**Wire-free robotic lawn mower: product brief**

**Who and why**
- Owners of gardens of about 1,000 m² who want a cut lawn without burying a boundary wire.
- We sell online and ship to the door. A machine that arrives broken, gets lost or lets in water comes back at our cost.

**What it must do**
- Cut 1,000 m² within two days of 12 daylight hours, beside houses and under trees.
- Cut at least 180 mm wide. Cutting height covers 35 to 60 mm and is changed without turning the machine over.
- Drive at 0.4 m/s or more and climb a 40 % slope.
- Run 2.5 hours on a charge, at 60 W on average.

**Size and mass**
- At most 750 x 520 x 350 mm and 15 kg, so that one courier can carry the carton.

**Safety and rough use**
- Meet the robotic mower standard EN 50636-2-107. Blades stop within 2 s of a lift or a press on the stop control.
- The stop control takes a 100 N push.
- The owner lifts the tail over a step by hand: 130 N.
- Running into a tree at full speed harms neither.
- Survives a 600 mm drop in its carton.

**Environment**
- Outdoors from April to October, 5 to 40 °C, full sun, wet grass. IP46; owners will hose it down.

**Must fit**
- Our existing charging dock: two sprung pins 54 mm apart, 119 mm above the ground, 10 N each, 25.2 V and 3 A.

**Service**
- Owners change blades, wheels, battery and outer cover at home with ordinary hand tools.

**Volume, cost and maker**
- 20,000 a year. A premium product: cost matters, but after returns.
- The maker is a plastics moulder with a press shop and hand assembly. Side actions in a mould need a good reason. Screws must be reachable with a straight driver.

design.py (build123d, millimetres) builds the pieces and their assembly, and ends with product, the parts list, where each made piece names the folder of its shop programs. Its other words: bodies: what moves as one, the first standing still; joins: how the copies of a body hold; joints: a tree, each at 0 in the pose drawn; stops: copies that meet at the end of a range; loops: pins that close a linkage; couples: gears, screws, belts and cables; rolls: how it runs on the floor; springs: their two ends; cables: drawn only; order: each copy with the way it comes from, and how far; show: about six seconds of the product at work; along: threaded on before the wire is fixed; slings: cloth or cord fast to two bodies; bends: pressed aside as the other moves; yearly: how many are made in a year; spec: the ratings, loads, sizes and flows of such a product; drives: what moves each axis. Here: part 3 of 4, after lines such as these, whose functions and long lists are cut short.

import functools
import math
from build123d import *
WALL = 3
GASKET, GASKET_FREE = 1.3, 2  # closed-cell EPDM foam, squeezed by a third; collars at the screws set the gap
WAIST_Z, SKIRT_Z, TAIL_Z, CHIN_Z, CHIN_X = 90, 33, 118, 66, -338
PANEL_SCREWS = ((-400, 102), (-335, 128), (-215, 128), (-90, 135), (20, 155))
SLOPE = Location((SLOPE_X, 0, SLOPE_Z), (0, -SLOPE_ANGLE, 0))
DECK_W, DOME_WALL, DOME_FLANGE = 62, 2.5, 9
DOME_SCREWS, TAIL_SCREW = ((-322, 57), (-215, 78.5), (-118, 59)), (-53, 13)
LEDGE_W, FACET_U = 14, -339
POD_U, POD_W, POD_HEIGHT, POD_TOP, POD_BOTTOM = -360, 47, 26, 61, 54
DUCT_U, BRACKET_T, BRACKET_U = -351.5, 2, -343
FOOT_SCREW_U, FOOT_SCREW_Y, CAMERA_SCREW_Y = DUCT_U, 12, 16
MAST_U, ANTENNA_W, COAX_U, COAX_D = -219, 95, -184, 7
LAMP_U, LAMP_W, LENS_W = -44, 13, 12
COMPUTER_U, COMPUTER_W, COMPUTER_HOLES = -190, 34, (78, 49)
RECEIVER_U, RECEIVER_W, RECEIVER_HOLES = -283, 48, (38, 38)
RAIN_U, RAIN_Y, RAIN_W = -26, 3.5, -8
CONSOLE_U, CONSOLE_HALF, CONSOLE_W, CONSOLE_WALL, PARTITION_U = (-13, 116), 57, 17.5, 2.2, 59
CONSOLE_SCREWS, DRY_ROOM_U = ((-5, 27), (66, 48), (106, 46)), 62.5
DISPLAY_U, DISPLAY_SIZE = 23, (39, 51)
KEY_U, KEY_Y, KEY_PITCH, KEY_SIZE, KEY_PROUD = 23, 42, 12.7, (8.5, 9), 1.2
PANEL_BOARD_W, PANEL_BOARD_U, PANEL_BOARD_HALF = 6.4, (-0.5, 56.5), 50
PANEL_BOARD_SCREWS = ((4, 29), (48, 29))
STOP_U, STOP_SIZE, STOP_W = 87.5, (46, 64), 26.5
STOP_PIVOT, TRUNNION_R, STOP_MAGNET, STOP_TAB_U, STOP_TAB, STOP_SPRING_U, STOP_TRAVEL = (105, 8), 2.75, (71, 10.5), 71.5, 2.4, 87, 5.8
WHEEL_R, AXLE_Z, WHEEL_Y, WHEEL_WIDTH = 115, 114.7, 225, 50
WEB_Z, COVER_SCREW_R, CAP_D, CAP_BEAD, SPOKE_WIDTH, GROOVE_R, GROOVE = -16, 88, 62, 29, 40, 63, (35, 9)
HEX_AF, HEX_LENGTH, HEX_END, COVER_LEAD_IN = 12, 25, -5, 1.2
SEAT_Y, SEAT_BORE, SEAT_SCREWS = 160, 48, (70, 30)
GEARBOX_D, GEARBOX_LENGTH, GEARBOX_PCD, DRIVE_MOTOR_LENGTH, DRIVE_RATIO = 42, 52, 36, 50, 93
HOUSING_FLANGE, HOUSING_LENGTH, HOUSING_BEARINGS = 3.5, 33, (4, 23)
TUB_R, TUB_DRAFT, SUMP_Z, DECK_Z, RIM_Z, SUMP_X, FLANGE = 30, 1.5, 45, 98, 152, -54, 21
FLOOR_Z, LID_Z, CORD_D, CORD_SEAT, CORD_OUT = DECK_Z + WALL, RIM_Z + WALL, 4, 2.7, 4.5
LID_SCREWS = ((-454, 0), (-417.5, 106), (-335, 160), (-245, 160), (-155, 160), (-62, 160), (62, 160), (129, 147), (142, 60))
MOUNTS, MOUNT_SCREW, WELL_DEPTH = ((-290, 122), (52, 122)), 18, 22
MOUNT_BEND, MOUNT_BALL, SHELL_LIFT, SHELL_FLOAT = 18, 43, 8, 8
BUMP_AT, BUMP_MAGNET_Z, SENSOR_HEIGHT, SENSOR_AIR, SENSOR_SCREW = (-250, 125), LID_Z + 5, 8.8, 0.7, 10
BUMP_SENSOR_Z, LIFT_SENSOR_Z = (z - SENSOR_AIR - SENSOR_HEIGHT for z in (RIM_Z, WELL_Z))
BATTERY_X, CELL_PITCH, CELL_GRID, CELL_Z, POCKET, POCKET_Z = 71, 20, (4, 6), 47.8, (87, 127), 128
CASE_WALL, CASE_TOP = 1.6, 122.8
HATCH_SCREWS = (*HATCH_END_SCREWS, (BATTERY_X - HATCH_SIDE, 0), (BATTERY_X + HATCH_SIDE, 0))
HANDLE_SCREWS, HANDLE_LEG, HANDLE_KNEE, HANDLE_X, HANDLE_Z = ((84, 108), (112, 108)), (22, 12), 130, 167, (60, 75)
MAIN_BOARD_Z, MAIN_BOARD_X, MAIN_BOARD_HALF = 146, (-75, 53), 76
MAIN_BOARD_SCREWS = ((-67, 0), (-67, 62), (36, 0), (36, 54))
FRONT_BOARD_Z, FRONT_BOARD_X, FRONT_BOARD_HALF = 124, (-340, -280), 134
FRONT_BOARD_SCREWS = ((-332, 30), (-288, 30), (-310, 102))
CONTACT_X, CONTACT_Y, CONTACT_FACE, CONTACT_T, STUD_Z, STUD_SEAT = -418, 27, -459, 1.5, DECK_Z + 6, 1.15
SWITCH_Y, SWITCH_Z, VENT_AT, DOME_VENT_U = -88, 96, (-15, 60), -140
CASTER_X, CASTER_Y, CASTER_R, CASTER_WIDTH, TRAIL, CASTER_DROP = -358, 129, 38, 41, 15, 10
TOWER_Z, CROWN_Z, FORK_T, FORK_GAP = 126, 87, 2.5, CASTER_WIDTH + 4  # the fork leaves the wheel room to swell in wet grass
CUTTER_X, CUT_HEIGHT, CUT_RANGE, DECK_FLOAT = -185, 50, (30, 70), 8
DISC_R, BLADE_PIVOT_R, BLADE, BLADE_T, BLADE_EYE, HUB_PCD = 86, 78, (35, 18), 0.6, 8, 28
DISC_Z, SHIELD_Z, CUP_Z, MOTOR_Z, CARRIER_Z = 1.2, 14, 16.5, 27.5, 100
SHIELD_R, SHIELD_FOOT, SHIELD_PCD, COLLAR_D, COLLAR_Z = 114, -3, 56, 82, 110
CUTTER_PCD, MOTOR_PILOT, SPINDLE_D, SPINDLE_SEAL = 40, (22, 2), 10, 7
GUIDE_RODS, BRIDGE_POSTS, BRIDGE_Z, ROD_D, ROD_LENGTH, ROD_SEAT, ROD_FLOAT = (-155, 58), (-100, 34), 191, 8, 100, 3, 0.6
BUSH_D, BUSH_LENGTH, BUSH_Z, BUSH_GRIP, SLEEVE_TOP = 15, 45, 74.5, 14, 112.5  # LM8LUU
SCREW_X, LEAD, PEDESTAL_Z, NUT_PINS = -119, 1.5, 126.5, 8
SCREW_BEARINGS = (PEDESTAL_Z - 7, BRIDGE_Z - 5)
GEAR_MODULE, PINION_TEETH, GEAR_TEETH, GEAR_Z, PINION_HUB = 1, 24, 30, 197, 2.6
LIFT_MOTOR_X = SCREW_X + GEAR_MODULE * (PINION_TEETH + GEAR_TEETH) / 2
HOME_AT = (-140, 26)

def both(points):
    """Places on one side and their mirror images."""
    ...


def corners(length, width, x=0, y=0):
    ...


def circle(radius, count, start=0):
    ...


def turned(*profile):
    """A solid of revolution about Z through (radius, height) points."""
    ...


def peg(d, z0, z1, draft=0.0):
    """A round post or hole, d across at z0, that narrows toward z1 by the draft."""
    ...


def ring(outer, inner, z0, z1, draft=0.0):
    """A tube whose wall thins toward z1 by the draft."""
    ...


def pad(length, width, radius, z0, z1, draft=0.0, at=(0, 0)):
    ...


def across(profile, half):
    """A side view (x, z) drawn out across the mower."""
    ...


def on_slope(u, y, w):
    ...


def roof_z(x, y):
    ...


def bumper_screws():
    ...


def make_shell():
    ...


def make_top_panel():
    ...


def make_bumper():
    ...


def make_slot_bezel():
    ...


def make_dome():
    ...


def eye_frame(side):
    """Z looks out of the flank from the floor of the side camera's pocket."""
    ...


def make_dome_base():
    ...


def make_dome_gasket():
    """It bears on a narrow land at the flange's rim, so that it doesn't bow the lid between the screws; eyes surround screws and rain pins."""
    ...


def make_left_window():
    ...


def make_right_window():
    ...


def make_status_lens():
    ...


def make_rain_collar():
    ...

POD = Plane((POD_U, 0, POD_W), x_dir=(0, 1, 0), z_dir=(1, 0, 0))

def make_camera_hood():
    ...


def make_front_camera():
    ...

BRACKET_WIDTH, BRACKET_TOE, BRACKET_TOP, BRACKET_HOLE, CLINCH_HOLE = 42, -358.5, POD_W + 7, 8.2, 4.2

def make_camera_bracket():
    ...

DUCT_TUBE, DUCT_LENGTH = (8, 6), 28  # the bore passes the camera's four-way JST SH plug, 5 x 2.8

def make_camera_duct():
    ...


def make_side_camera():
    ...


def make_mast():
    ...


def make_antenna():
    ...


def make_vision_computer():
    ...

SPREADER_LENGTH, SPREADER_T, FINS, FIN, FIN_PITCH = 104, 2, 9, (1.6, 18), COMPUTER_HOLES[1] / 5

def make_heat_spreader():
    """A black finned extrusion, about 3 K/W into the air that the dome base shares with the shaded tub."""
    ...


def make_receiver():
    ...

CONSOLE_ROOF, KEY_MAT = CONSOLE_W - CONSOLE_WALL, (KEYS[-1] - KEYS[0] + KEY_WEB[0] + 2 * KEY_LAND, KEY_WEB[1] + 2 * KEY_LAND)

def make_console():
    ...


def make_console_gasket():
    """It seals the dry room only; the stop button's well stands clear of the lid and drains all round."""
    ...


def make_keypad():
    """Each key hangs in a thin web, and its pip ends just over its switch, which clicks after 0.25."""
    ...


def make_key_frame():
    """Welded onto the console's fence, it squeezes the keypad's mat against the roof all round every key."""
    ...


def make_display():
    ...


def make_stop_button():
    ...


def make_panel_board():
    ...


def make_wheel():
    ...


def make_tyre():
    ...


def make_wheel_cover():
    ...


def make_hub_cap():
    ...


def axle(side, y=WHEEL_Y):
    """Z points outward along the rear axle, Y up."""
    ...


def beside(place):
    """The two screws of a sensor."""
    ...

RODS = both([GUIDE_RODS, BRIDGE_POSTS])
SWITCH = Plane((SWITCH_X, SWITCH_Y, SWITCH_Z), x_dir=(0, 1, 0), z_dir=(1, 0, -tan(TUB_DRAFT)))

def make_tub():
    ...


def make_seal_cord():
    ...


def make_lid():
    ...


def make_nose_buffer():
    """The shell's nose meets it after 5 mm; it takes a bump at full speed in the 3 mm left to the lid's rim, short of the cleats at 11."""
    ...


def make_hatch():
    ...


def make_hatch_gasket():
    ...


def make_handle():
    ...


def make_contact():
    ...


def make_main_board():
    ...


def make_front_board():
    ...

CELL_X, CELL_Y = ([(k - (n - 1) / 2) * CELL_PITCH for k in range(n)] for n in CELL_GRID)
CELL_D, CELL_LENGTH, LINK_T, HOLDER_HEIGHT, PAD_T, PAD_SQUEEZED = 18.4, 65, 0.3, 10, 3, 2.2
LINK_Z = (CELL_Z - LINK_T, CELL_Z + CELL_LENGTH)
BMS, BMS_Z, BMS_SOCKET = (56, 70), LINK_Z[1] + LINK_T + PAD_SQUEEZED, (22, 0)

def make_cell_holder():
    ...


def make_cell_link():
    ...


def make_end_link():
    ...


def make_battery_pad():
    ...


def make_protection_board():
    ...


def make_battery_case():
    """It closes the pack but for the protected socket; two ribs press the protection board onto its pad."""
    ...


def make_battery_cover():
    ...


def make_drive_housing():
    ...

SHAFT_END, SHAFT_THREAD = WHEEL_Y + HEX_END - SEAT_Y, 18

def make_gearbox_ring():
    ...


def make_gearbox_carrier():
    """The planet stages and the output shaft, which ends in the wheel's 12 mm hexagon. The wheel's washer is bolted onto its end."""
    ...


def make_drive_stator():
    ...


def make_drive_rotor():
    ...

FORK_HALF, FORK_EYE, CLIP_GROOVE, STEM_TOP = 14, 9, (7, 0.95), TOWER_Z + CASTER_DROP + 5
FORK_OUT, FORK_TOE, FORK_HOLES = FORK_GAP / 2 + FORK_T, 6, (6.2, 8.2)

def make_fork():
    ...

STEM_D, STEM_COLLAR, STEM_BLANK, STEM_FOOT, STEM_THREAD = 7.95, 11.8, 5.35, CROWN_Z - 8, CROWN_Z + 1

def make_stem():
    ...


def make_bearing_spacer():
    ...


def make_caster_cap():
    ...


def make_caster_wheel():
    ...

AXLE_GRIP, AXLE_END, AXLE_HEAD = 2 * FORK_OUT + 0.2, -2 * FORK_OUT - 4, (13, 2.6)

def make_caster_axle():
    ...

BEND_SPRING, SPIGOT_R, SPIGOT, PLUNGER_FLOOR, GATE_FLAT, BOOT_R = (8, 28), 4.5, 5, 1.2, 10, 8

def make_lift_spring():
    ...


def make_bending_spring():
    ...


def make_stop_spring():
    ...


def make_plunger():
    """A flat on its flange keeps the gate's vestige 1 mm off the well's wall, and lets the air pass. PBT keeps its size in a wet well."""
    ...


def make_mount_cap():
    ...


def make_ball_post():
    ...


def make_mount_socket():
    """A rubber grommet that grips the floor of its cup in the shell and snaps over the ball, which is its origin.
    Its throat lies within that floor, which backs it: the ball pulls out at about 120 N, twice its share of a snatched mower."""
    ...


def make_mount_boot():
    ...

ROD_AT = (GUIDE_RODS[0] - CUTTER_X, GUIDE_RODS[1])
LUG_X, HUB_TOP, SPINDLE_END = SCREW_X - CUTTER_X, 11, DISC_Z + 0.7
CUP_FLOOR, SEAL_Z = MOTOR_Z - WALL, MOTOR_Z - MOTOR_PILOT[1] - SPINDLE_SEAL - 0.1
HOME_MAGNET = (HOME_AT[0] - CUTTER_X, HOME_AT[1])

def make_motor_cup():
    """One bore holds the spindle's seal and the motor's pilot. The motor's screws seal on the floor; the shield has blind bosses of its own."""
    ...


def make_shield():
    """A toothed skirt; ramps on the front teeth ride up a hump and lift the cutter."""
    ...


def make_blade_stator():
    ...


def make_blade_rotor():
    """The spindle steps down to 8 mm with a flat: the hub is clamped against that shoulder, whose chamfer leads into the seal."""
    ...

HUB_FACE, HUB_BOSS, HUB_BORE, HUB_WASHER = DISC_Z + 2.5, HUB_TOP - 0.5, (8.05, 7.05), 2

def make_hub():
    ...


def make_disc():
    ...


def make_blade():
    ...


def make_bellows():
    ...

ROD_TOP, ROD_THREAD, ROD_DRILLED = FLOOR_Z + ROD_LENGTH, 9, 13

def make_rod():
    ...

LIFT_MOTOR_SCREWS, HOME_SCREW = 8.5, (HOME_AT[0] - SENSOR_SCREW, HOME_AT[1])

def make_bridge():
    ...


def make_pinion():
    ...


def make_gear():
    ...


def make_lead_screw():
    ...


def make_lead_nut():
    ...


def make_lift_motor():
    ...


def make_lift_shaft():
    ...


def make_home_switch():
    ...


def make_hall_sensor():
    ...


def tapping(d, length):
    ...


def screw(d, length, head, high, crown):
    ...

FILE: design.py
def shoulder_screw(d, length, shoulder, grip, head, high):
    return turned((0, high), (head / 2 - 0.5, high), (head / 2, high - 0.5), (head / 2, 0), (shoulder / 2, 0), (shoulder / 2, -grip), (d / 2, -grip), (d / 2, -grip - length), (0, -grip - length))


def lock_nut(d, flats, high):
    with BuildPart() as p:
        with BuildSketch():
            RegularPolygon(flats / 2, 6, major_radius=False)
            Circle(d / 2, mode=Mode.SUBTRACT)
        extrude(amount=high)
        add(turned((d / 2, high), (0.47 * flats, high), (0.4 * flats, high + 1.8), (d / 2, high + 1.8)))
    return p.part


def clinch_nut():
    return turned((1.5, -0.9), (CLINCH_HOLE / 2, -0.9), (CLINCH_HOLE / 2, 0), (3.15, 0), (3.15, 1.5), (1.5, 1.5))


def retainer(d):
    """A push-on washer: its teeth bite into the shaft."""
    r = d / 2
    return turned((r, 0.9), (r + 1.2, 0), (r + 3, 0), (r + 3, 0.3), (r + 1.3, 0.3), (r, 1.3))


def e_clip():
    return ring(14, 7, 0, 0.9) - pad(8, 6, 0, 0, 0.9, 0, (4, 0))


def o_ring(bore, cord):
    with BuildPart() as p:
        Torus((bore + cord) / 2, cord / 2)
    return p.part


def cell():
    r = CELL_D / 2
    return turned((0, 0), (r - 0.4, 0), (r, 0.5), (r, 63.3), (r - 0.4, 63.8), (3.3, 63.8), (3.3, CELL_LENGTH), (0, CELL_LENGTH))


def rocker_switch():
    with BuildPart() as p:
        add([pad(19, 12.7, 0, -11, 0), pad(21, 15, 0, 0, 2), pad(16.6, 10, 0, 2, 4), pad(7.8, 4.8, 0, -17, -11)])
        add(across([(-9.5, -8), (-10.1, -WALL), (10.1, -WALL), (9.5, -8)], 3))
    return p.part


def vent_plug():
    return turned((0, -3.5), (5.5, -3.5), (6, -3), (6, 0), (2.45, 0), (2.45, WALL), (2.9, WALL), (2.2, WALL + 2.5), (0, WALL + 2.5))


def grommet():
    return turned((1.25, 1.5), (5, 1.5), (5.5, 0), (4.35, 0), (4.35, -2.2), (5, -2.2), (3.6, -3.8), (1.25, -3.8))


def led():
    return turned((0, -4), (0.4, -4), (0.4, 0), (2.9, 0), (2.9, 1), (2.5, 1), (2.5, 6.1), (1.8, 7.9), (0, 8.6))


def ring_terminal():
    with BuildPart() as p:
        add([peg(8, 0, 0.8), pad(10, 4, 0, 0, 0.8, 0, (6, 0)), pad(8, 4, 0, 0, 4, 0, (12, 0))])
        add(peg(4.3, 0, 1), mode=Mode.SUBTRACT)
    return p.part


def flag_terminal():
    with BuildPart() as p:
        add([peg(4.4, 0, 4), pad(8, 2.6, 0, 0, 2.6, 0, (5, 0))])
        add(peg(3, 0, 4), mode=Mode.SUBTRACT)
    return p.part


def cable_tie(d):
    with BuildPart() as p:
        add([ring(d + 2.4, d, 0, 4.6), pad(4, 6, 0, 0, 4.6, 0, (-d / 2 - 2.5, 0))])
    return p.part


# ======== Places
SIDES, SIDE_NAMES = (-1, 1), ("left", "right")
CUTTER = Location((CUTTER_X, 0, CUT_HEIGHT))
NUT_Z = CUT_HEIGHT + CARRIER_Z
BLADES = [CUTTER * Rot(0, 0, 120 * k) * Pos(BLADE_PIVOT_R, 0) for k in range(3)]
CASTERS = [Location((CASTER_X, s * CASTER_Y, 0)) for s in SIDES]
POSTS = [Location((x, y, LID_Z)) for x, y in both(MOUNTS)]
SEATS = [axle(s, SEAT_Y) for s in SIDES]
WHEELS = [axle(s) for s in SIDES]
EYES = [SLOPE * Location(eye_frame(s)) for s in SIDES]
FLIP, SIDEWAYS = Rot(180, 0, 0), Rot(90, 0, 0)
TILT = tuple(on_slope(0, 0, 1) - on_slope(0, 0, 0))

if __name__ == "__main__":
    s22, s29, s29_long, s35_short, s35, s42, s42_long = (tapping(*size) for size in ((2.2, 6.5), (2.9, 9.5), (2.9, 13), (3.5, 9.5), (3.5, 13), (4.2, 13), (4.2, 16)))
    m4x8, m4x10, m4x16 = (screw(4, length, 7.6, 2.2, 3.4) for length in (8, 10, 16))
    m3x6, m3x8, m3x10, m6x16 = screw(3, 6, 5.7, 1.65, 2.6), screw(3, 8, 5.6, 2.4, 3.2), screw(3, 10, 5.5, 3, 5), screw(6, 16, 10, 6, 9)
    magnet, tall_magnet, wide_magnet, clinch = peg(6, 0, 3), peg(6, 0, 6), peg(8, 0, 5), clinch_nut()
    clip, lithium_cell, terminal, m4_nut, m6_nut, hall_sensor = e_clip(), cell(), ring_terminal(), lock_nut(4, 7, 3.2), lock_nut(6, 10, 5.2), make_hall_sensor()
    inner_6802, outer_6802, inner_608, outer_608 = ring(17.9, 15, 0, 5), ring(24, 18.1, 0, 5), ring(12.5, 8, 0, 7), ring(22, 12.7, 0, 7)
    inner_625, outer_625, wheel_seal, seat_ring, tie = ring(8.5, 5, 0, 5), ring(16, 8.7, 0, 5), ring(25, 15, 0, 5), o_ring(48, 2), cable_tie(COLLAR_D + 1.1)
    wheel_washer, bush, insert, stud_ring, rain_pin = ring(18, 6.4, 0, 1.6), ring(BUSH_D, ROD_D + 0.04, 0, BUSH_LENGTH), ring(5, 4, -6, 0), o_ring(5, 1.5), peg(3, 0, 18)
    blade_screw, nut_pin = shoulder_screw(4, 5, 5.5, DISC_Z, 10, 2.2), shoulder_screw(3, 3.5, 4, WALL + DECK_FLOAT, 7, 3)
    lift_spring, bend_spring, key_frame, rain_terminal = make_lift_spring(), make_bending_spring(), make_key_frame(), flag_terminal()
    wheel, tyre, cover, hub_cap, housing = make_wheel(), make_tyre(), make_wheel_cover(), make_hub_cap(), make_drive_housing()
    gearbox, carrier, stator, rotor = make_gearbox_ring(), make_gearbox_carrier(), make_drive_stator(), make_drive_rotor()
    fork, stem, spacer, caster_cap, caster_wheel, caster_axle = make_fork(), make_stem(), make_bearing_spacer(), make_caster_cap(), make_caster_wheel(), make_caster_axle()
    plunger, mount_cap, ball_post, socket, boot = make_plunger(), make_mount_cap(), make_ball_post(), make_mount_socket(), make_mount_boot()
    holder, link, end_link, foam, contact = make_cell_holder(), make_cell_link(), make_end_link(), make_battery_pad(), make_contact()
    rod, blade, keypad, side_camera, camera_grommet = make_rod(), make_blade(), make_keypad(), make_side_camera(), grommet()

    assembly = Compound(children=[
        Location() * make_tub(),  # Tub-1
        Location() * make_seal_cord(),  # Seal cord-1
        Location() * make_lid(),  # Lid-1
        *[Pos(x, y, LID_Z) * s42_long for x, y in both(LID_SCREWS)],  # Lid screw
        Location() * make_nose_buffer(),  # Nose buffer-1
        Location() * make_handle(),  # Handle-1
        *[Pos(x, y, SUMP_Z - WALL) * FLIP * s42 for x, y in both(HANDLE_SCREWS)],  # Handle screw
        Location(SWITCH) * rocker_switch(),  # Main switch-1
        Pos(*VENT_AT, SUMP_Z) * vent_plug(),  # Tub vent-1
        *[Pos(CONTACT_X, s * CONTACT_Y, DECK_Z - CONTACT_T) * contact for s in SIDES],  # Charging contact
        *[Pos(CONTACT_X, s * CONTACT_Y, DECK_Z - CONTACT_T) * FLIP * m4x16 for s in SIDES],  # Contact screw
        *[Pos(CONTACT_X, s * CONTACT_Y, STUD_Z) * insert for s in SIDES],  # Contact insert
        *[Pos(CONTACT_X, s * CONTACT_Y, DECK_Z + STUD_SEAT / 2) * stud_ring for s in SIDES],  # Contact O-ring
        *[Pos(CONTACT_X, s * CONTACT_Y, STUD_Z) * terminal for s in SIDES],  # Ring terminal
        *[Pos(CONTACT_X, s * CONTACT_Y, STUD_Z + 0.8) * m4_nut for s in SIDES],  # Contact nut
        Pos(0, 0, MAIN_BOARD_Z) * make_main_board(),  # Main board-1
        *[Pos(x, y, MAIN_BOARD_Z + 1.6) * s29 for x, y in both(MAIN_BOARD_SCREWS)],  # Main board screw

        Pos(0, 0, FRONT_BOARD_Z) * make_front_board(),  # Front board-1
        *[Pos(x, y, FRONT_BOARD_Z + 1.6) * s29 for x, y in both(FRONT_BOARD_SCREWS)],  # Front board screw

        Location() * make_hatch(),  # Battery hatch-1
        Pos(0, 0, SUMP_Z - (GASKET + GASKET_FREE) / 2) * make_hatch_gasket(),  # Hatch gasket-1
        *[Pos(x, y, SUMP_Z - GASKET - 2.5) * FLIP * s42 for x, y in both(HATCH_SCREWS)],  # Hatch screw
        *[Pos(BATTERY_X + x, y, CELL_Z + CELL_LENGTH * (j % 2)) * Rot(180 * (j % 2), 0, 0) * lithium_cell for j, y in enumerate(CELL_Y) for x in CELL_X],  # Cell
        *[Pos(BATTERY_X, 0, CELL_Z + CELL_LENGTH / 2) * turn * Pos(0, 0, CELL_LENGTH / 2 - 2 - HOLDER_HEIGHT) * holder for turn in (FLIP, Location())],  # Cell holder
        *[Pos(BATTERY_X, k * CELL_PITCH, LINK_Z[k % 2]) * link for k in range(-2, 3)],  # Cell link
        *[Pos(BATTERY_X, y, LINK_Z[1]) * end_link for y in (CELL_Y[0], CELL_Y[-1])],  # End link
        *[Pos(BATTERY_X, 0, z) * foam for z in (LINK_Z[0] - CASE_WALL - PAD_T, LINK_Z[1] + LINK_T)],  # Battery pad
        Pos(BATTERY_X, 0, BMS_Z) * make_protection_board(),  # Protection board-1
        Pos(BATTERY_X, 0) * make_battery_case(),  # Battery case-1
        Pos(BATTERY_X, 0, LINK_Z[0]) * make_battery_cover(),  # Battery cover-1

        *[seat * housing for seat in SEATS],  # Drive housing
        *[seat * Pos(0, 0, -0.75) * seat_ring for seat in SEATS],  # Seat O-ring
        *[seat * Pos(x, y, HOUSING_FLANGE) * s42 for seat in SEATS for x, y in corners(*SEAT_SCREWS)],  # Housing screw
        *[seat * stator for seat in SEATS],  # Drive stator
        *[seat * rotor for seat in SEATS],  # Drive rotor
        *[seat * gearbox for seat in SEATS],  # Gearbox ring
        *[seat * carrier for seat in SEATS],  # Gearbox carrier
        *[seat * Pos(x, y, HOUSING_FLANGE) * m3x10 for seat in SEATS for x, y in circle(GEARBOX_PCD / 2, 4, 45)],  # Gearbox screw
        *[seat * Pos(0, 0, z) * outer_6802 for seat in SEATS for z in HOUSING_BEARINGS],  # Axle bearing outer
        *[seat * Pos(0, 0, z) * inner_6802 for seat in SEATS for z in HOUSING_BEARINGS],  # Axle bearing inner
        *[seat * Pos(0, 0, HOUSING_LENGTH - 5) * wheel_seal for seat in SEATS],  # Axle seal
        *[place * wheel for place in WHEELS],  # Wheel
        *[place * tyre for place in WHEELS],  # Tyre
        *[place * cover for place in WHEELS],  # Wheel cover
        *[place * Pos(x, y, WEB_Z) * FLIP * s29 for place in WHEELS for x, y in circle(COVER_SCREW_R, 4)],  # Cover screw
        *[place * Pos(0, 0, HEX_END) * wheel_washer for place in WHEELS],  # Wheel washer
        *[place * Pos(0, 0, HEX_END + 1.6) * m6x16 for place in WHEELS],  # Wheel bolt
        *[place * hub_cap for place in WHEELS],  # Hub cap

        *[place * Pos(0, 0, z) * outer_608 for place in CASTERS for z in (DECK_Z, TOWER_Z - 7)],  # Swivel bearing outer
        *[place * Pos(0, 0, z) * inner_608 for place in CASTERS for z in (DECK_Z, TOWER_Z - 7)],  # Swivel bearing inner
        *[place * Pos(0, 0, DECK_Z + 7) * spacer for place in CASTERS],  # Bearing spacer
        *[place * stem for place in CASTERS],  # Caster stem
        *[place * Pos(0, 0, TOWER_Z + CASTER_DROP) * clip for place in CASTERS],  # Stem clip
        *[place * Pos(0, 0, STEM_TOP) * tall_magnet for place in CASTERS],  # Stem magnet
        *[place * Pos(0, 0, TOWER_Z) * caster_cap for place in CASTERS],  # Caster cap
        *[place * fork for place in CASTERS],  # Caster fork
        *[place * Pos(0, 0, CROWN_Z) * FLIP * m6_nut for place in CASTERS],  # Fork nut
        *[place * Pos(TRAIL, 0, CASTER_R) * SIDEWAYS * caster_wheel for place in CASTERS],  # Caster wheel
        *[place * Pos(TRAIL, -FORK_OUT, CASTER_R) * SIDEWAYS * caster_axle for place in CASTERS],  # Caster axle
        *[place * Pos(TRAIL, AXLE_GRIP - FORK_OUT + 0.92, CASTER_R) * SIDEWAYS * clip for place in CASTERS],  # Axle clip

        *[Pos(x, y, FLOOR_Z) * rod for x, y in RODS],  # Guide rod
        *[Pos(x, y, DECK_Z) * FLIP * m4x10 for x, y in RODS[1:]],  # Rod screw
        Location() * make_bridge(),  # Lift bridge-1
        *[Pos(x, y, ROD_TOP + 2.5) * m4x10 for x, y in RODS[1:]],  # Bridge screw
        *[Pos(SCREW_X, 0, z) * outer_625 for z in SCREW_BEARINGS],  # Screw bearing outer
        *[Pos(SCREW_X, 0, z) * inner_625 for z in SCREW_BEARINGS],  # Screw bearing inner
        Pos(SCREW_X, 0) * make_lead_screw(),  # Lead screw-1
        Pos(SCREW_X, 0, NUT_Z) * make_lead_nut(),  # Lead nut-1
        *[Pos(SCREW_X, s * NUT_PINS, NUT_Z + WALL + DECK_FLOAT) * nut_pin for s in SIDES],  # Float pin
        Pos(SCREW_X, 0, GEAR_Z) * make_gear(),  # Lift gear-1
        Pos(LIFT_MOTOR_X, 0, GEAR_Z) * Rot(0, 0, 180 / PINION_TEETH) * make_pinion(),  # Lift pinion-1
        Pos(SCREW_X, 0, GEAR_Z + 6) * retainer(5),  # Gear retainer-1
        Pos(LIFT_MOTOR_X, 0, GEAR_Z + 6) * retainer(4),  # Pinion retainer-1
        Pos(LIFT_MOTOR_X, 0, BRIDGE_Z) * make_lift_motor(),  # Lift motor-1
        Pos(LIFT_MOTOR_X, 0, BRIDGE_Z) * Rot(0, 0, 180 / PINION_TEETH) * make_lift_shaft(),  # Lift shaft-1
        *[Pos(LIFT_MOTOR_X, s * LIFT_MOTOR_SCREWS, BRIDGE_Z + WALL) * m3x8 for s in SIDES],  # Lift motor screw
        Pos(*HOME_AT, BRIDGE_Z) * make_home_switch(),  # Home switch-1
        Pos(*HOME_SCREW, BRIDGE_Z - 1.5) * FLIP * s29,  # Home switch screw-1
        Pos(CUTTER_X, 0) * make_bellows(),  # Bellows-1
        *[Pos(CUTTER_X, 0, z) * tie for z in (FLOOR_Z + 2, NUT_Z - 4.6)],  # Bellows tie
        CUTTER * make_motor_cup(),  # Motor cup-1
        *[CUTTER * Pos(x, y, BUSH_Z) * bush for x, y in both([ROD_AT])],  # Guide bush
        CUTTER * Pos(*HOME_MAGNET, CARRIER_Z + WALL) * magnet,  # Home magnet-1
        CUTTER * Pos(0, 0, SEAL_Z) * ring(MOTOR_PILOT[0], SPINDLE_D, 0, SPINDLE_SEAL),  # Spindle seal-1
        CUTTER * make_blade_stator(),  # Blade stator-1
        CUTTER * make_blade_rotor(),  # Blade rotor-1
        *[CUTTER * Pos(x, y, CUP_FLOOR) * FLIP * m4x10 for x, y in circle(CUTTER_PCD / 2, 4, 45)],  # Blade motor screw
        CUTTER * make_shield(),  # Blade shield-1
        *[CUTTER * Pos(x, y, SHIELD_Z) * FLIP * s35_short for x, y in circle(SHIELD_PCD / 2, 4)],  # Shield screw
        CUTTER * make_hub(),  # Disc hub-1
        CUTTER * Pos(0, 0, DISC_Z - HUB_WASHER) * ring(12, 4.3, 0, HUB_WASHER),  # Hub washer-1
        CUTTER * Pos(0, 0, DISC_Z - HUB_WASHER) * FLIP * m4x10,  # Hub screw-1
        CUTTER * make_disc(),  # Blade disc-1
        *[CUTTER * Pos(x, y, DISC_Z) * FLIP * m4x8 for x, y in circle(HUB_PCD / 2, 3)],  # Disc screw
        *[place * Pos(0, 0, DISC_Z) * FLIP * insert for place in BLADES],  # Blade insert
        *[place * blade for place in BLADES],  # Blade
        *[place * FLIP * blade_screw for place in BLADES],  # Blade screw

        SLOPE * make_dome_gasket(),  # Dome gasket-1
        SLOPE * make_dome_base(),  # Dome base-1
        *[SLOPE * Pos(u, y, -WALL) * FLIP * s35 for u, y in both([*DOME_SCREWS, TAIL_SCREW])],  # Dome screw
        SLOPE * make_dome(),  # Dome-1
        SLOPE * Pos(DOME_VENT_U, 0, DECK_W - 2.5) * peg(11, 0, -0.4),  # Dome vent-1
        SLOPE * Pos(MAST_U, 0, DECK_W) * make_mast(),  # Mast-1
        SLOPE * Pos(MAST_U, 0, DECK_W - 2.5) * FLIP * s35_short,  # Mast screw-1
        SLOPE * Pos(MAST_U, 0, ANTENNA_W) * make_antenna(),  # Antenna-1
        SLOPE * Pos(COMPUTER_U, 0, COMPUTER_W) * make_vision_computer(),  # Vision computer-1
        SLOPE * Pos(COMPUTER_U, 0, COMPUTER_W - 4 - SPREADER_T) * make_heat_spreader(),  # Heat spreader-1
        *[SLOPE * Pos(u, y, COMPUTER_W - 4 - SPREADER_T) * FLIP * s35 for u, y in corners(*COMPUTER_HOLES, COMPUTER_U)],  # Computer screw
        SLOPE * Pos(RECEIVER_U, 0, RECEIVER_W) * make_receiver(),  # Satellite receiver-1
        *[SLOPE * Pos(u, y, RECEIVER_W - 1.6) * FLIP * s29 for u, y in corners(*RECEIVER_HOLES, RECEIVER_U)],  # Receiver screw
        *[eye * camera_grommet for eye in EYES],  # Camera grommet
        *[eye * side_camera for eye in EYES],  # Side camera
        *[eye * Pos(x, 0, 7.6) * s22 for eye in EYES for x in (-14, 14)],  # Side camera screw
        SLOPE * make_left_window(),  # Left window-1
        SLOPE * make_right_window(),  # Right window-1
        SLOPE * make_camera_bracket(),  # Camera bracket-1
        *[SLOPE * Pos(FOOT_SCREW_U, s * FOOT_SCREW_Y, LEDGE_W + BRACKET_T) * clinch for s in SIDES],  # Bracket nut
        *[SLOPE * Pos(FOOT_SCREW_U, s * FOOT_SCREW_Y, LEDGE_W - 2.5) * FLIP * m3x8 for s in SIDES],  # Bracket screw
        SLOPE * make_front_camera(),  # Front camera-1
        *[SLOPE * Location(POD) * Pos(s * CAMERA_SCREW_Y, 0, BRACKET_U + BRACKET_T - POD_U) * m3x6 for s in SIDES],  # Camera screw
        SLOPE * Pos(DUCT_U, 0, POD_W - 8 - DUCT_LENGTH) * make_camera_duct(),  # Camera duct-1
        SLOPE * make_camera_hood(),  # Camera hood-1
        SLOPE * make_status_lens(),  # Status lens-1
        SLOPE * Pos(LAMP_U, 0, LAMP_W) * led(),  # Status lamp-1
        SLOPE * make_rain_collar(),  # Rain collar-1
        *[SLOPE * Pos(RAIN_U, s * RAIN_Y, RAIN_W) * rain_pin for s in SIDES],  # Rain pin
        *[SLOPE * Pos(RAIN_U, s * RAIN_Y, RAIN_W) * rain_terminal for s in SIDES],  # Rain terminal

        SLOPE * make_console_gasket(),  # Console gasket-1
        SLOPE * make_console(),  # Console-1
        *[SLOPE * Pos(u, y, -WALL) * FLIP * s29_long for u, y in both(CONSOLE_SCREWS)],  # Console screw
        SLOPE * Pos(DISPLAY_U, 0, CONSOLE_W) * make_display(),  # Display-1
        *[SLOPE * Pos(KEY_U, s * KEY_Y, CONSOLE_ROOF) * keypad for s in SIDES],  # Keypad
        *[SLOPE * Pos(KEY_U, s * KEY_Y, CONSOLE_ROOF) * key_frame for s in SIDES],  # Key frame
        SLOPE * Pos(0, 0, PANEL_BOARD_W) * make_panel_board(),  # Panel board-1
        *[SLOPE * Pos(u, y, PANEL_BOARD_W) * FLIP * s22 for u, y in both(PANEL_BOARD_SCREWS)],  # Panel board screw
        SLOPE * make_stop_button(),  # Stop button-1
        SLOPE * Pos(STOP_MAGNET[0], 0, STOP_MAGNET[1]) * wide_magnet,  # Stop magnet-1
        SLOPE * Pos(STOP_SPRING_U, 0, 0) * make_stop_spring(),  # Stop spring-1

        *[post * plunger for post in POSTS],  # Plunger
        *[post * Pos(0, 0, PLUNGER_FLOOR - WELL_DEPTH) * magnet for post in POSTS],  # Plunger magnet
        *[post * Pos(0, 0, 2 - WELL_DEPTH) * lift_spring for post in POSTS],  # Lift spring
        *[post * mount_cap for post in POSTS],  # Mount cap
        *[post * Pos(s * MOUNT_SCREW, 0, 2.5) * s29 for post in POSTS for s in SIDES],  # Mount screw
        *[post * Pos(0, 0, BEND_SPRING[0]) * bend_spring for post in POSTS],  # Bending spring
        *[post * ball_post for post in POSTS],  # Ball post
        *[post * boot for post in POSTS],  # Mount boot
        *[post * Pos(0, 0, MOUNT_BALL) * socket for post in POSTS],  # Mount socket
        *[Pos(x, y, LIFT_SENSOR_Z) * hall_sensor for x, y in both(MOUNTS[1:])],  # Lift sensor
        *[Pos(x, y, LIFT_SENSOR_Z + 1.5) * s29 for x, y in both(beside(MOUNTS[1]))],  # Lift sensor screw
        *[Pos(x, y, BUMP_SENSOR_Z) * hall_sensor for x, y in both([BUMP_AT])],  # Bump sensor
        *[Pos(x, y, BUMP_SENSOR_Z + 1.5) * s29 for x, y in both(beside(BUMP_AT))],  # Bump sensor screw
        *[Pos(x, y, BUMP_MAGNET_Z) * wide_magnet for x, y in both([BUMP_AT])],  # Bump magnet
        Location() * make_shell(),  # Shell-1
        Location() * make_top_panel(),  # Top panel-1
        *[Pos(x, y, roof_z(x, y) - 14 - WALL) * FLIP * s35 for x, y in both(PANEL_SCREWS)],  # Panel screw
        Location() * make_bumper(),  # Bumper-1
        *[Pos(q.X, q.Y, CHIN_Z) * FLIP * s29_long for q in bumper_screws()],  # Bumper screw
        Location() * make_slot_bezel(),  # Slot bezel-1
    ])


# ======== Product
def made(name, material, finish, **more):
    return {name: {"folder": name.lower().replace(" ", "_"), "material": material, "finish": finish, **more}}


def bought(spec, *names, **more):
    return {name: {"bought": spec, **more} for name in names}


def tapped(d, pitch, places, z0, z1, male=False):
    return [{"male": male, "d": d, "pitch": pitch, "from": [x, y, z0], "to": [x, y, z1]} for x, y in places]


def copies(name, count, first=1):
    return [f"{name}-{k}" for k in range(first, first + count)]


def put(names, way, travel, **more):
    return {"put": [names] if isinstance(names, str) else names, "from": list(way), "travel": travel, **more}


def group(name, first, *steps):
    return {"group": name, "steps": [{"put": [first] if isinstance(first, str) else first}, *steps]}


def where(place, *offset):
    return list((place * Pos(*offset)).position)


UP, DOWN, AHEAD, BACK = (0, 0, 1), (0, 0, -1), (-1, 0, 0), (1, 0, 0)
UNDER, ALONG, FORE = tuple(-v for v in TILT), (TILT[2], 0, -TILT[0]), (-TILT[2], 0, TILT[0])
CHARCOAL, GREY, BLACK, DARK = "#38383e plastic", "#7a7987 plastic", "#1a1a1c plastic", "#303035 plastic"
BEARING_STEEL = {"material": "bearing steel 100Cr6", "finish": "steel"}
DRIVE_UNIT = f"brushless motor 24 V 30 W 4000 rpm with Hall sensors and planetary gearbox {DRIVE_RATIO}:1, size 42"
BLADE_MOTOR = "brushless motor 24 V 80 W 3000 rpm with Hall sensors, winding thermistor and sealed ball bearings, 57 mm"
LIFT_MOTOR = "gear motor 24 V 3 W 100:1 120 rpm with encoder, 25 mm"
LEAD_SET = "lead screw Tr8x1.5 with machined ends and flange nut"
SEALED, PATCH = ", O-ring under the head", ", locking patch"  # for screws that pass the sealed wall, and screws that shake

pieces = {
    **made("Shell", "ASA", CHARCOAL), **made("Top panel", "ASA", GREY), **made("Bumper", "PP", "#8c8c97 plastic"), **made("Slot bezel", "PC-ABS", BLACK),
    **made("Tub", "PP-GF30", BLACK), **made("Lid", "PC-ABS", "#232326 plastic"), **made("Handle", "PP-GF30", BLACK), **made("Battery hatch", "PP-GF30", BLACK),
    **made("Nose buffer", "rubber EPDM", "black rubber"), **made("Hatch gasket", "foam", "black rubber"), **made("Charging contact", "phosphor bronze", "nickel"),
    **made("Main board", "FR4", "green"), **made("Front board", "FR4", "green"), **made("Panel board", "FR4", "green"),
    **made("Cell holder", "PC-ABS V0", BLACK), **made("Cell link", "steel DC01", "nickel"), **made("End link", "steel DC01", "nickel"),  # the links' strip comes plated
    **made("Battery case", "PC-ABS V0", BLACK), **made("Battery cover", "PC-ABS V0", BLACK), **made("Battery pad", "foam", "dark grey foam"), **made("Drive housing", "PA6-GF30", BLACK),
    **made("Wheel", "PP-GF30", BLACK), **made("Tyre", "TPE", "#50505a rubber"), **made("Wheel cover", "ASA", "#3d3d46 plastic"), **made("Hub cap", "ASA", DARK),
    **made("Bearing spacer", "aluminium 6061-T6", "aluminium"), **made("Caster stem", "stainless steel 304", "stainless steel", threads=tapped(6, 1, [(0, 0)], STEM_FOOT, STEM_THREAD, True)),
    **made("Caster cap", "TPE", "black rubber"), **made("Caster fork", "stainless steel 304", "stainless steel"), **made("Caster wheel", "PA6", BLACK),
    **made("Caster axle", "stainless steel 304", "stainless steel"), **made("Guide rod", "hardened shaft steel", "steel"), **made("Lift bridge", "PA6-GF30", BLACK),
    **made("Lift gear", "acetal (POM)", "white plastic"), **made("Lift pinion", "PA6", "#e0dcc8 plastic"), **made("Bellows", "rubber EPDM", "black rubber"),
    **made("Motor cup", "PA6-GF30", DARK), **made("Blade shield", "PP-GF30", BLACK), **made("Disc hub", "aluminium A380", "aluminium"), **made("Blade disc", "PA6-GF30", DARK),
    **made("Blade", "stainless steel 420", "stainless steel"), **made("Dome gasket", "foam", "black rubber"), **made("Dome base", "PC-ABS", "#35353a plastic"),
    **made("Dome", "PC", "clear"), **made("Mast", "ASA", "#b8b8c2 plastic"), **made("Heat spreader", "aluminium 6063-T6", "black anodised aluminium"),
    **made("Left window", "PC", "#0c0c0e plastic"), **made("Right window", "PC", "#0c0c0e plastic"), **made("Camera bracket", "aluminium 5052-H32", "blackened steel"),
    **made("Camera duct", "aluminium 6061-T6", "aluminium"), **made("Camera hood", "PC", "clear"), **made("Status lens", "PC", "#d81e24 plastic"),
    **made("Rain collar", "ASA", "#e4e4e8 plastic"), **made("Console gasket", "foam", "black rubber"), **made("Console", "ASA", "#2a2a2e plastic"),
    **made("Keypad", "silicone", "#8e8e94 rubber"), **made("Key frame", "ASA", "#2a2a2e plastic"), **made("Stop button", "ASA", "#e3161e plastic"), **made("Stop spring", "stainless steel 304", "stainless steel"),
    **made("Plunger", "PBT-GF30", "white plastic"), **made("Lift spring", "stainless steel 304", "stainless steel"), **made("Bending spring", "stainless steel 304", "stainless steel"),
    **made("Mount cap", "PA6-GF30", BLACK),
    **made("Ball post", "PA6", BLACK), **made("Mount boot", "rubber EPDM", "black rubber"), **made("Mount socket", "rubber EPDM", "black rubber"),

    **bought("TAPPING 4.2x16", "Lid screw"), **bought("TAPPING 4.2x13", "Handle screw", "Hatch screw", "Housing screw"),
    **bought("TAPPING 3.5x13", "Panel screw", "Computer screw"), **bought("TAPPING 3.5x9.5", "Mast screw", "Shield screw"),
    **bought("TAPPING 2.9x13", "Bumper screw"), **bought("TAPPING 2.2x6.5", "Side camera screw", "Panel board screw"),
    **bought("TAPPING 2.9x9.5", "Main board screw", "Front board screw", "Cover screw", "Home switch screw", "Bump sensor screw", "Lift sensor screw", "Receiver screw", "Mount screw"),
    **bought("TAPPING 3.5x13" + SEALED, "Dome screw"), **bought("TAPPING 2.9x13" + SEALED, "Console screw"), **bought("ISO7045 M3x8" + SEALED, "Bracket screw"),
    **bought("ISO7380 M4x10" + SEALED + PATCH, "Rod screw", "Blade motor screw"),
    **bought("ISO4762 M3x10" + SEALED + PATCH, "Gearbox screw"), **bought("ISO7380 M4x16" + SEALED, "Contact screw"),
    **bought("ISO7380 M4x10" + PATCH, "Bridge screw", "Hub screw"), **bought("ISO7380 M4x8" + PATCH, "Disc screw"), **bought("ISO7045 M3x8" + PATCH, "Lift motor screw"),
    **bought("ISO7380 M3x6" + PATCH, "Camera screw"), **bought("ISO4762 M6x16" + PATCH, "Wheel bolt"), **bought("ISO10511 M4", "Contact nut"),
    **bought("ISO7040 M6", "Fork nut"), **bought("CLINCH M3", "Bracket nut"), **bought("DIN6799 7", "Stem clip", "Axle clip"), **bought("INSERT M4x6", "Blade insert", "Contact insert"),
    **bought("ISO2338 3x18 stainless", "Rain pin"), **bought("MAGNET 6x3", "Home magnet", "Plunger magnet"), **bought("MAGNET 6x6", "Stem magnet"),
    **bought("MAGNET 8x5", "Stop magnet", "Bump magnet"), **bought("ORING 48x2", "Seat O-ring"), **bought("ORING 5x1.5", "Contact O-ring"),
    **bought("BEARING 6802-2RS", "Axle bearing outer", "Axle bearing inner", **BEARING_STEEL), **bought("BEARING 608-2RS", "Swivel bearing outer", "Swivel bearing inner", **BEARING_STEEL),
    **bought("BEARING 625-2RS", "Screw bearing outer", "Screw bearing inner", **BEARING_STEEL), **bought("LED 5", "Status lamp"),
    **bought("hardened thick washer 4.3x12x2, 45 HRC", "Hub washer", material="steel C45", finish="zinc steel", grams=1.5),
    **bought("large washer ISO 7093 M6", "Wheel washer", material="stainless steel", finish="stainless steel", grams=2.8),
    **bought("closed-cell EPDM foam cord 4 mm, endless", "Seal cord", material="foam", finish="black rubber", grams=9),
    **bought("push-on retainer for a 5 mm shaft", "Gear retainer", material="spring steel", finish="blackened steel", grams=0.2),
    **bought("push-on retainer for a 4 mm shaft", "Pinion retainer", material="spring steel", finish="blackened steel", grams=0.15),
    **bought("lithium-ion cell 18650, 3.6 V 2.5 Ah", "Cell", material="steel", finish="#3f8f5a plastic", grams=45),
    **bought("sealed snap-in rocker switch 30 V 16 A", "Main switch", material="PA6", finish=BLACK, grams=6),
    **bought("snap-in membrane vent 5 mm", "Tub vent", material="PA6", finish=BLACK, grams=0.5),
    **bought("self-adhesive membrane vent 11 mm", "Dome vent", material="PET", finish="white plastic", grams=0.05),
    **bought("sealing grommet 8 x 2, fitted on the camera's 2.5 mm lead behind its plug", "Camera grommet", material="rubber EPDM", finish="black rubber", grams=0.3),
    **bought("crimp ring terminal M4", "Ring terminal", material="copper", finish="tin", grams=1),
    **bought("push-on flag terminal for a 3 mm pin", "Rain terminal", material="brass", finish="tin", grams=0.5),
    **bought("6S lithium protection board 15 A with balancer and thermistor", "Protection board", material="FR4", finish="green", grams=45),
    **bought("radial shaft seal 15x25x5", "Axle seal", material="rubber NBR", finish="black rubber", grams=3),
    **bought("radial shaft seal 10x22x7", "Spindle seal", material="rubber NBR", finish="black rubber", grams=4),
    **bought("linear ball bushing LM8LUU, 8x15x45", "Guide bush", material="bearing steel 100Cr6", finish="steel", grams=31),
    **bought("cable tie 4.6 x 300", "Bellows tie", material="PA6", finish="white plastic", grams=2, flexible=True),
    **bought("shoulder screw 4 x 11, M3" + PATCH, "Float pin", material="stainless steel", finish="stainless steel", grams=2, threads=tapped(3, 0.5, [(0, 0)], -WALL - DECK_FLOAT, -WALL - DECK_FLOAT - 3.5, True)),
    **bought("mower blade shoulder screw M4" + PATCH, "Blade screw", material="stainless steel", finish="stainless steel", grams=2, threads=tapped(4, 0.7, [(0, 0)], -DISC_Z, -DISC_Z - 5, True)),
    **bought(DRIVE_UNIT, "Drive stator", material="steel", finish="blackened steel", grams=260),
    **bought(DRIVE_UNIT, "Drive rotor", material="steel", finish="steel", grams=85),
    **bought(DRIVE_UNIT, "Gearbox ring", material="steel", finish="steel", grams=225, threads=tapped(3, 0.5, circle(GEARBOX_PCD / 2, 4, 45), 0, -8)),
    **bought(DRIVE_UNIT, "Gearbox carrier", material="steel", finish="steel", grams=240, threads=tapped(6, 1, [(0, 0)], SHAFT_END, SHAFT_END - SHAFT_THREAD)),
    **bought(BLADE_MOTOR, "Blade stator", material="aluminium", finish="aluminium", grams=440, threads=tapped(4, 0.7, circle(CUTTER_PCD / 2, 4, 45), MOTOR_Z, MOTOR_Z + 8)),
    **bought(BLADE_MOTOR, "Blade rotor", material="steel", finish="steel", grams=160, threads=tapped(4, 0.7, [(0, 0)], SPINDLE_END, DISC_Z + 12)),
    **bought(LIFT_MOTOR, "Lift motor", material="steel", finish="zinc steel", grams=100, threads=tapped(3, 0.5, both([(0, LIFT_MOTOR_SCREWS)]), 0, -6)),
    **bought(LIFT_MOTOR, "Lift shaft", material="steel", finish="steel", grams=2),
    **bought(LEAD_SET, "Lead screw", material="stainless steel", finish="stainless steel", grams=24),
    **bought(LEAD_SET, "Lead nut", material="brass", finish="brass", grams=16, threads=tapped(3, 0.5, circle(NUT_PINS, 4), 0, -3.5)),
    **bought("Hall proximity switch 5 V", "Home switch", material="PA6", finish=BLACK, grams=3),
    **bought("linear Hall sensor 3.3 V, flange mount", "Lift sensor", material="PA6", finish=BLACK, grams=2),
    **bought("two-axis Hall sensor 3.3 V with X and Y outputs, flange mount", "Bump sensor", material="PA6", finish=BLACK, grams=2),
    **bought("multiband satellite antenna, 44 mm", "Antenna", material="ASA", finish="#e6e6ea plastic", grams=35),
    **bought("RTK satellite receiver module 5 V 0.7 W", "Satellite receiver", material="FR4", finish="#1f4f8f plastic", grams=18),
    **bought("single-board vision computer 5 V 4 W with Wi-Fi and Bluetooth", "Vision computer", material="FR4", finish="green", grams=55),
    **bought("sealed wide-angle camera module 5 V", "Side camera", material="aluminium", finish="#26262a plastic", grams=14),
    **bought("sealed colour and depth camera module 5 V 1.5 W", "Front camera", material="aluminium", finish="#1e1e22 plastic", grams=45, threads=[
        {"male": False, "d": 3, "pitch": 0.5, "from": [BRACKET_U, y, POD_W], "to": [BRACKET_U - 6, y, POD_W]} for y in (-CAMERA_SCREW_Y, CAMERA_SCREW_Y)]),
    **bought("2.2 inch display module 3.3 V with cover glass", "Display", material="glass", finish="#060608 plastic", grams=14),
}

bodies = {"chassis": ["Tub-1"]}
# Dome, windows, lens and front camera are bonded watertight to the dome base, and are changed with it as one module.
joins = [["Main switch-1", "Tub-1", "snap"], ["Tub vent-1", "Tub-1", "snap"], ["Dome vent-1", "Dome base-1", "glue"], ["Dome-1", "Dome base-1", "glue"], ["Antenna-1", "Mast-1", "glue"],
         ["Left window-1", "Dome base-1", "glue"], ["Right window-1", "Dome base-1", "glue"], ["Camera hood-1", "Front camera-1", "glue"], ["Status lens-1", "Dome base-1", "glue"],
         ["Camera duct-1", "Dome base-1", "glue"], ["Camera duct-1", "Front camera-1", "glue"],
         ["Status lamp-1", "Status lens-1", "glue"], ["Rain collar-1", "Dome base-1", "glue"], ["Display-1", "Console-1", "glue"], ["Slot bezel-1", "Shell-1", "glue"],
         ["Stop magnet-1", "Stop button-1", "glue"], ["Home magnet-1", "Motor cup-1", "glue"], ["Spindle seal-1", "Motor cup-1", "press"],
         ["Lift gear-1", "Lead screw-1", "press"], ["Lift pinion-1", "Lift shaft-1", "press"], ["Screw bearing outer-1", "Tub-1", "press"], ["Screw bearing outer-2", "Lift bridge-1", "press"],
         ["Battery cover-1", "Battery case-1", "weld"], ["Battery pad-1", "Battery cover-1", "glue"], ["Battery pad-2", "Cell link-2", "glue"], ["Protection board-1", "Battery pad-2", "glue"],
         ["Gear retainer-1", "Lead screw-1", "press"], ["Pinion retainer-1", "Lift shaft-1", "press"], ["Nose buffer-1", "Lid-1", "press"], ["Bellows tie-1", "Bellows-1", "clamp"],
         ["Bellows tie-2", "Motor cup-1", "tie"]]  # this tie clamps the bellows' upper cuff onto the cup
joins += [[name, "Lead screw-1", "press"] for name in copies("Screw bearing inner", 2)]  # push fits, shut in between shoulders
joins += [[name, "Motor cup-1", "press"] for name in copies("Guide bush", 2)] + [[name, "Camera bracket-1", "press"] for name in copies("Bracket nut", 2)]
joins += [[name, "Blade disc-1", "press"] for name in copies("Blade insert", 3)] + [[name, "Tub-1", "press"] for name in copies("Contact insert", 2)]  # knurled and melted in
joins += [[name, "Rain collar-1", "glue"] for name in copies("Rain pin", 2)] + [[name, "Shell-1", "glue"] for name in copies("Bump magnet", 2)]
joins += [[name, "Console-1", "weld"] for name in copies("Key frame", 2)] + [[f"Rain terminal-{n}", f"Rain pin-{n}", "press"] for n in (1, 2)]
joins += [[name, other, "press"] for name in copies("Cell", 24) for other in copies("Cell holder", 2)]
for group_no in range(CELL_GRID[1]):
    strips = [f"Cell link-{k}" for k in (group_no, group_no + 1) if 0 < k < CELL_GRID[1]] + [f"End link-{1 + bool(group_no)}"] * (group_no in (0, CELL_GRID[1] - 1))
    joins += [[name, strip, "weld"] for name in copies("Cell", 4, 4 * group_no + 1) for strip in strips]

joints, stops, couples, drives, springs, loops = [], [], [], [], [], []

for n, (s, side) in enumerate(zip(SIDES, SIDE_NAMES), 1):
    pair, four = (lambda name, count=count: copies(name, count, count * (n - 1) + 1) for count in (2, 4))
    bodies[f"{side} wheel"] = [f"{name}-{n}" for name in ("Wheel", "Tyre", "Wheel cover", "Hub cap", "Wheel washer", "Wheel bolt", "Gearbox carrier")] + four("Cover screw") + pair("Axle bearing inner")
    bodies[f"{side} rotor"] = [f"Drive rotor-{n}"]
    bodies[f"{side} swivel"] = pair("Swivel bearing inner") + [f"Bearing spacer-{n}"]
    bodies[f"{side} fork"] = [f"{name}-{n}" for name in ("Caster stem", "Stem clip", "Stem magnet", "Caster fork", "Fork nut", "Caster axle", "Axle clip")]
    bodies[f"{side} caster wheel"] = [f"Caster wheel-{n}"]
    joins += [[f"Tyre-{n}", f"Wheel-{n}", "overmould"], [f"Hub cap-{n}", f"Wheel cover-{n}", "snap"], [f"Axle seal-{n}", f"Drive housing-{n}", "press"],
              [f"Stem magnet-{n}", f"Caster stem-{n}", "glue"], [f"Caster cap-{n}", "Tub-1", "press"], [f"Camera grommet-{n}", "Dome base-1", "snap"]]
    joins += [[name, f"Drive housing-{n}", "press"] for name in pair("Axle bearing outer")] + [[name, "Tub-1", "press"] for name in pair("Swivel bearing outer")]
    joins += [[name, f"Gearbox carrier-{n}", "press"] for name in pair("Axle bearing inner")]  # push fits on the ground shaft
    swivel = [CASTER_X, s * CASTER_Y, DECK_Z]
    joints += [{"name": f"{side} wheel", "type": "hinge", "on": "chassis", "moves": f"{side} wheel", "at": [0, s * SEAT_Y, AXLE_Z], "axis": [0, -1, 0]},
               {"name": f"{side} rotor", "type": "hinge", "on": "chassis", "moves": f"{side} rotor", "at": [0, s * (SEAT_Y - GEARBOX_LENGTH), AXLE_Z], "axis": [0, -1, 0]},
               {"name": f"{side} swivel", "type": "hinge", "on": "chassis", "moves": f"{side} swivel", "at": swivel, "axis": UP},
               {"name": f"{side} caster drop", "type": "slide", "on": f"{side} swivel", "moves": f"{side} fork", "at": swivel, "axis": DOWN, "range": [0, CASTER_DROP], "lifted": True, "holds_by": "load"},
               {"name": f"{side} caster wheel", "type": "hinge", "on": f"{side} fork", "moves": f"{side} caster wheel", "at": [CASTER_X + TRAIL, s * CASTER_Y, CASTER_R], "axis": [0, -1, 0]}]
    stops += [{"joint": f"{side} caster drop", "at": at, "between": [f"{name}-{n}", inner]} for at, name, inner in zip((0, CASTER_DROP), ("Caster stem", "Stem clip"), pair("Swivel bearing inner"))]
    couples.append({"follows": f"{side} rotor", "drive": f"{side} wheel", "ratio": DRIVE_RATIO, "between": [f"Drive rotor-{n}", f"Gearbox carrier-{n}"], "unit": True})
    drives.append({"joint": f"{side} wheel", "by": [f"Drive stator-{n}", f"Drive rotor-{n}"], "rated": 4.5, "peak": 9, "speed": 228})

bodies |= {"lead screw": ["Lead screw-1", "Lift gear-1", "Gear retainer-1", *copies("Screw bearing inner", 2)], "lift pinion": ["Lift shaft-1", "Lift pinion-1", "Pinion retainer-1"], "nut": ["Lead nut-1", *copies("Float pin", 2)],
           "cutter": ["Motor cup-1", "Home magnet-1", "Spindle seal-1", "Blade stator-1", "Blade shield-1", "Bellows tie-2", *copies("Guide bush", 2), *copies("Blade motor screw", 4), *copies("Shield screw", 4)],
           "disc": ["Blade rotor-1", "Disc hub-1", "Hub washer-1", "Hub screw-1", "Blade disc-1", *copies("Disc screw", 3), *copies("Blade insert", 3), *copies("Blade screw", 3)],
           "stop button": ["Stop button-1", "Stop magnet-1"],
           "shell": ["Shell-1", "Top panel-1", "Bumper-1", "Slot bezel-1", *copies("Panel screw", 10), *copies("Bumper screw", 5), *copies("Mount socket", 4), *copies("Bump magnet", 2)]}
LIFT_RANGE = [height - CUT_HEIGHT for height in CUT_RANGE]
joints += [{"name": "cutting height", "type": "slide", "on": "chassis", "moves": "nut", "at": [SCREW_X, 0, NUT_Z], "axis": UP, "range": LIFT_RANGE},
           {"name": "lead screw", "type": "hinge", "on": "chassis", "moves": "lead screw", "at": [SCREW_X, 0, PEDESTAL_Z], "axis": UP},
           {"name": "lift pinion", "type": "hinge", "on": "chassis", "moves": "lift pinion", "at": [LIFT_MOTOR_X, 0, BRIDGE_Z], "axis": UP},
           {"name": "deck float", "type": "slide", "on": "nut", "moves": "cutter", "at": [GUIDE_RODS[0], 0, NUT_Z], "axis": UP, "range": [0, DECK_FLOAT], "holds_by": "load"},
           {"name": "disc", "type": "hinge", "on": "cutter", "moves": "disc", "at": [CUTTER_X, 0, CUT_HEIGHT + MOTOR_Z], "axis": DOWN},
           {"name": "stop button", "type": "hinge", "on": "chassis", "moves": "stop button", "at": list(on_slope(STOP_PIVOT[0], 0, STOP_PIVOT[1])), "axis": [0, -1, 0], "range": [0, STOP_TRAVEL]}]
for n, place in enumerate(BLADES, 1):
    bodies[f"blade {n}"] = [f"Blade-{n}"]
    joints.append({"name": f"blade {n}", "type": "hinge", "on": "disc", "moves": f"blade {n}", "at": where(place), "axis": UP})
stops += [{"joint": "cutting height", "at": LIFT_RANGE[0], "between": ["Lead nut-1", "Tub-1"]}, {"joint": "cutting height", "at": LIFT_RANGE[1], "between": ["Float pin-1", "Lift bridge-1"]},
          {"joint": "deck float", "at": 0, "between": ["Motor cup-1", "Lead nut-1"]}, {"joint": "deck float", "at": DECK_FLOAT, "between": ["Motor cup-1", "Float pin-1"]},
          {"joint": "stop button", "at": 0, "between": ["Stop button-1", "Console-1"]}, {"joint": "stop button", "at": STOP_TRAVEL, "between": ["Stop button-1", "Lid-1"]}]
couples += [{"follows": "lead screw", "drive": "cutting height", "ratio": -360 / LEAD, "between": ["Lead screw-1", "Lead nut-1"], "unit": True},
            {"follows": "lift pinion", "drive": "lead screw", "ratio": -GEAR_TEETH / PINION_TEETH, "between": ["Lift pinion-1", "Lift gear-1"]}]
drives += [{"joint": "cutting height", "by": ["Lift motor-1", "Lift shaft-1"], "rated": 100, "peak": 200, "speed": 2.4},
           {"joint": "disc", "by": ["Blade stator-1", "Blade rotor-1"], "rated": 0.25, "peak": 0.5, "speed": 18000}]
springs.append({"copy": "Stop spring-1", "from": ["chassis", list(on_slope(STOP_SPRING_U, 0, 0))], "to": ["stop button", list(on_slope(STOP_SPRING_U, 0, STOP_W - 2.2))]})

# The shell floats on four posts: each bends on its spring in a bump, and rises on its plunger when the shell is lifted.
# Together the springs give 7 N/mm: a 20 degree slope shifts the shell 1 mm, and a bump counts from 3. The nose buffer and ribs end the float.
# The spring is potted in epoxy on both its spigots, the plunger's too, and bends every way; lift, bump and sway can come together.
POST_LEAN = math.degrees(math.asin(SHELL_FLOAT / (MOUNT_BALL - MOUNT_BEND)))
SEATED, UPRIGHT, SQUARE = ({f"shell {joint} {n}": 0 for n in range(1, 5)} for joint in ("lift", "bump", "sway"))
for n, post in enumerate(POSTS, 1):
    bodies |= {f"plunger {n}": [f"Plunger-{n}", f"Plunger magnet-{n}"], f"spring {n}": [f"Bending spring-{n}"], f"post {n}": [f"Ball post-{n}"]}
    joins += [[f"Plunger magnet-{n}", f"Plunger-{n}", "glue"], [f"Bending spring-{n}", f"Ball post-{n}", "glue"], [f"Mount socket-{n}", "Shell-1", "snap"]]
    bend = {"type": "hinge", "at": where(post, 0, 0, MOUNT_BEND), "range": [-POST_LEAN, POST_LEAN], "flexes": f"Bending spring-{n}"}
    joints += [{"name": f"shell lift {n}", "type": "slide", "on": "chassis", "moves": f"plunger {n}", "at": where(post), "axis": UP, "range": [0, SHELL_LIFT], "after": {f"shell lift {5 - n}": 0}},
               {"name": f"shell bump {n}", "on": f"plunger {n}", "moves": f"spring {n}", "axis": [0, 1, 0], "after": SEATED | SQUARE, **bend},
               {"name": f"shell sway {n}", "on": f"spring {n}", "moves": f"post {n}", "axis": [1, 0, 0], "after": SEATED | UPRIGHT, **bend}]
    stops += [{"joint": f"shell lift {n}", "at": at, "between": [f"Plunger-{n}", name]} for at, name in ((0, "Lid-1"), (SHELL_LIFT, f"Mount cap-{n}"))]
    springs += [{"copy": f"Lift spring-{n}", "from": [f"plunger {n}", where(post, 0, 0, 2 - WELL_DEPTH)], "to": ["chassis", where(post)]},
                {"copy": f"Bending spring-{n}", "from": [f"plunger {n}", where(post, 0, 0, BEND_SPRING[0])], "to": [f"post {n}", where(post, 0, 0, BEND_SPRING[1])]}]
    if n > 1:
        loops.append({"between": ["shell", f"post {n}"], "at": where(post, 0, 0, MOUNT_BALL), "axis": UP, "type": "ball"})
stops += [{"joint": f"shell {joint} 1", "at": way * POST_LEAN, "between": ["Shell-1", name]}
          for joint, way, name in (("bump", 1, "Nose buffer-1"), ("bump", -1, "Lid-1"), ("sway", 1, "Lid-1"), ("sway", -1, "Lid-1"))]
joints.append({"name": "shell socket", "type": "ball", "on": "post 1", "moves": "shell", "at": where(POSTS[0], 0, 0, MOUNT_BALL), "axis": UP,
               "range": {"tilt": [-POST_LEAN, POST_LEAN], "lean": [-POST_LEAN, POST_LEAN], "turn": [-1, 1]}})
slings = [["Bellows-1", "chassis", "cutter"]] + [[f"Mount boot-{n}", "chassis", f"post {n}"] for n in range(1, 5)]

order = [{"put": ["Tub-1"]}, put("Main switch-1", tuple(SWITCH.z_dir), 25), put("Tub vent-1", DOWN, 10), put("Handle-1", DOWN, 45), put(copies("Handle screw", 4), DOWN, 30),
         put(copies("Contact insert", 2), UP, 60), put(copies("Contact O-ring", 2), DOWN, 10), put(copies("Charging contact", 2), DOWN, 45), put(copies("Contact screw", 2), DOWN, 25),
         put(copies("Ring terminal", 2), UP, 60), put(copies("Contact nut", 2), UP, 60)]
for n, (s, side) in enumerate(zip(SIDES, SIDE_NAMES), 1):
    out, inward = (0, s, 0), (0, -s, 0)
    first, second = ([f"Axle bearing {name}-{k}" for name in ("outer", "inner")] for k in (2 * n - 1, 2 * n))
    lower, upper = ([f"Swivel bearing {name}-{k}" for name in ("outer", "inner")] for k in (2 * n - 1, 2 * n))
    order += [group(f"{side} gear motor", first, put([f"{name}-{n}" for name in ("Gearbox ring", "Gearbox carrier", "Drive stator", "Drive rotor")], inward, 60)),
              group(f"{side} drive", f"Drive housing-{n}", put(second, out, 15), put(f"@{side} gear motor", inward, 60),
                    put(copies("Gearbox screw", 4, 4 * n - 3), out, 60), put(f"Axle seal-{n}", out, 40), put(f"Seat O-ring-{n}", inward, 110)),
              put(f"@{side} drive", out, 115), put(copies("Housing screw", 4, 4 * n - 3), out, 60),
              put(lower, DOWN, 15), put(f"Bearing spacer-{n}", UP, 55), put(upper, UP, 40),
              group(f"{side} caster", f"Caster fork-{n}", put(f"Caster stem-{n}", UP, 12), put(f"Fork nut-{n}", DOWN, 60), put(f"Caster wheel-{n}", DOWN, 55),
                    put(f"Caster axle-{n}", (0, -1, 0), 45), put(f"Axle clip-{n}", AHEAD, 30), put(f"Stem magnet-{n}", UP, 5)),
              put(f"@{side} caster", DOWN, 55), {"put": [f"Stem clip-{n}"], "path": [[-14, 0, 0], [0, 0, 25]]}, put(f"Caster cap-{n}", UP, 40)]
order += [put(copies("Guide rod", 4), UP, 55), put(copies("Rod screw", 3), DOWN, 25), put("Bellows-1", UP, 105), {"put": ["Bellows tie-1"], "in_place": "tied"},
          group("cutter", "Motor cup-1", put(copies("Guide bush", 2), UP, 45), put("Home magnet-1", UP, 10),
                put("Spindle seal-1", UP, 105), put(["Blade stator-1", "Blade rotor-1"], UP, 120), put(copies("Blade motor screw", 4), DOWN, 35)),
          group("bridge", "Lift bridge-1", put(["Screw bearing outer-2", "Screw bearing inner-2"], DOWN, 12), put("Home switch-1", DOWN, 12), put("Home switch screw-1", DOWN, 15),
                put(["Lift motor-1", "Lift shaft-1"], DOWN, 25), put(copies("Lift motor screw", 2), UP, 20)),
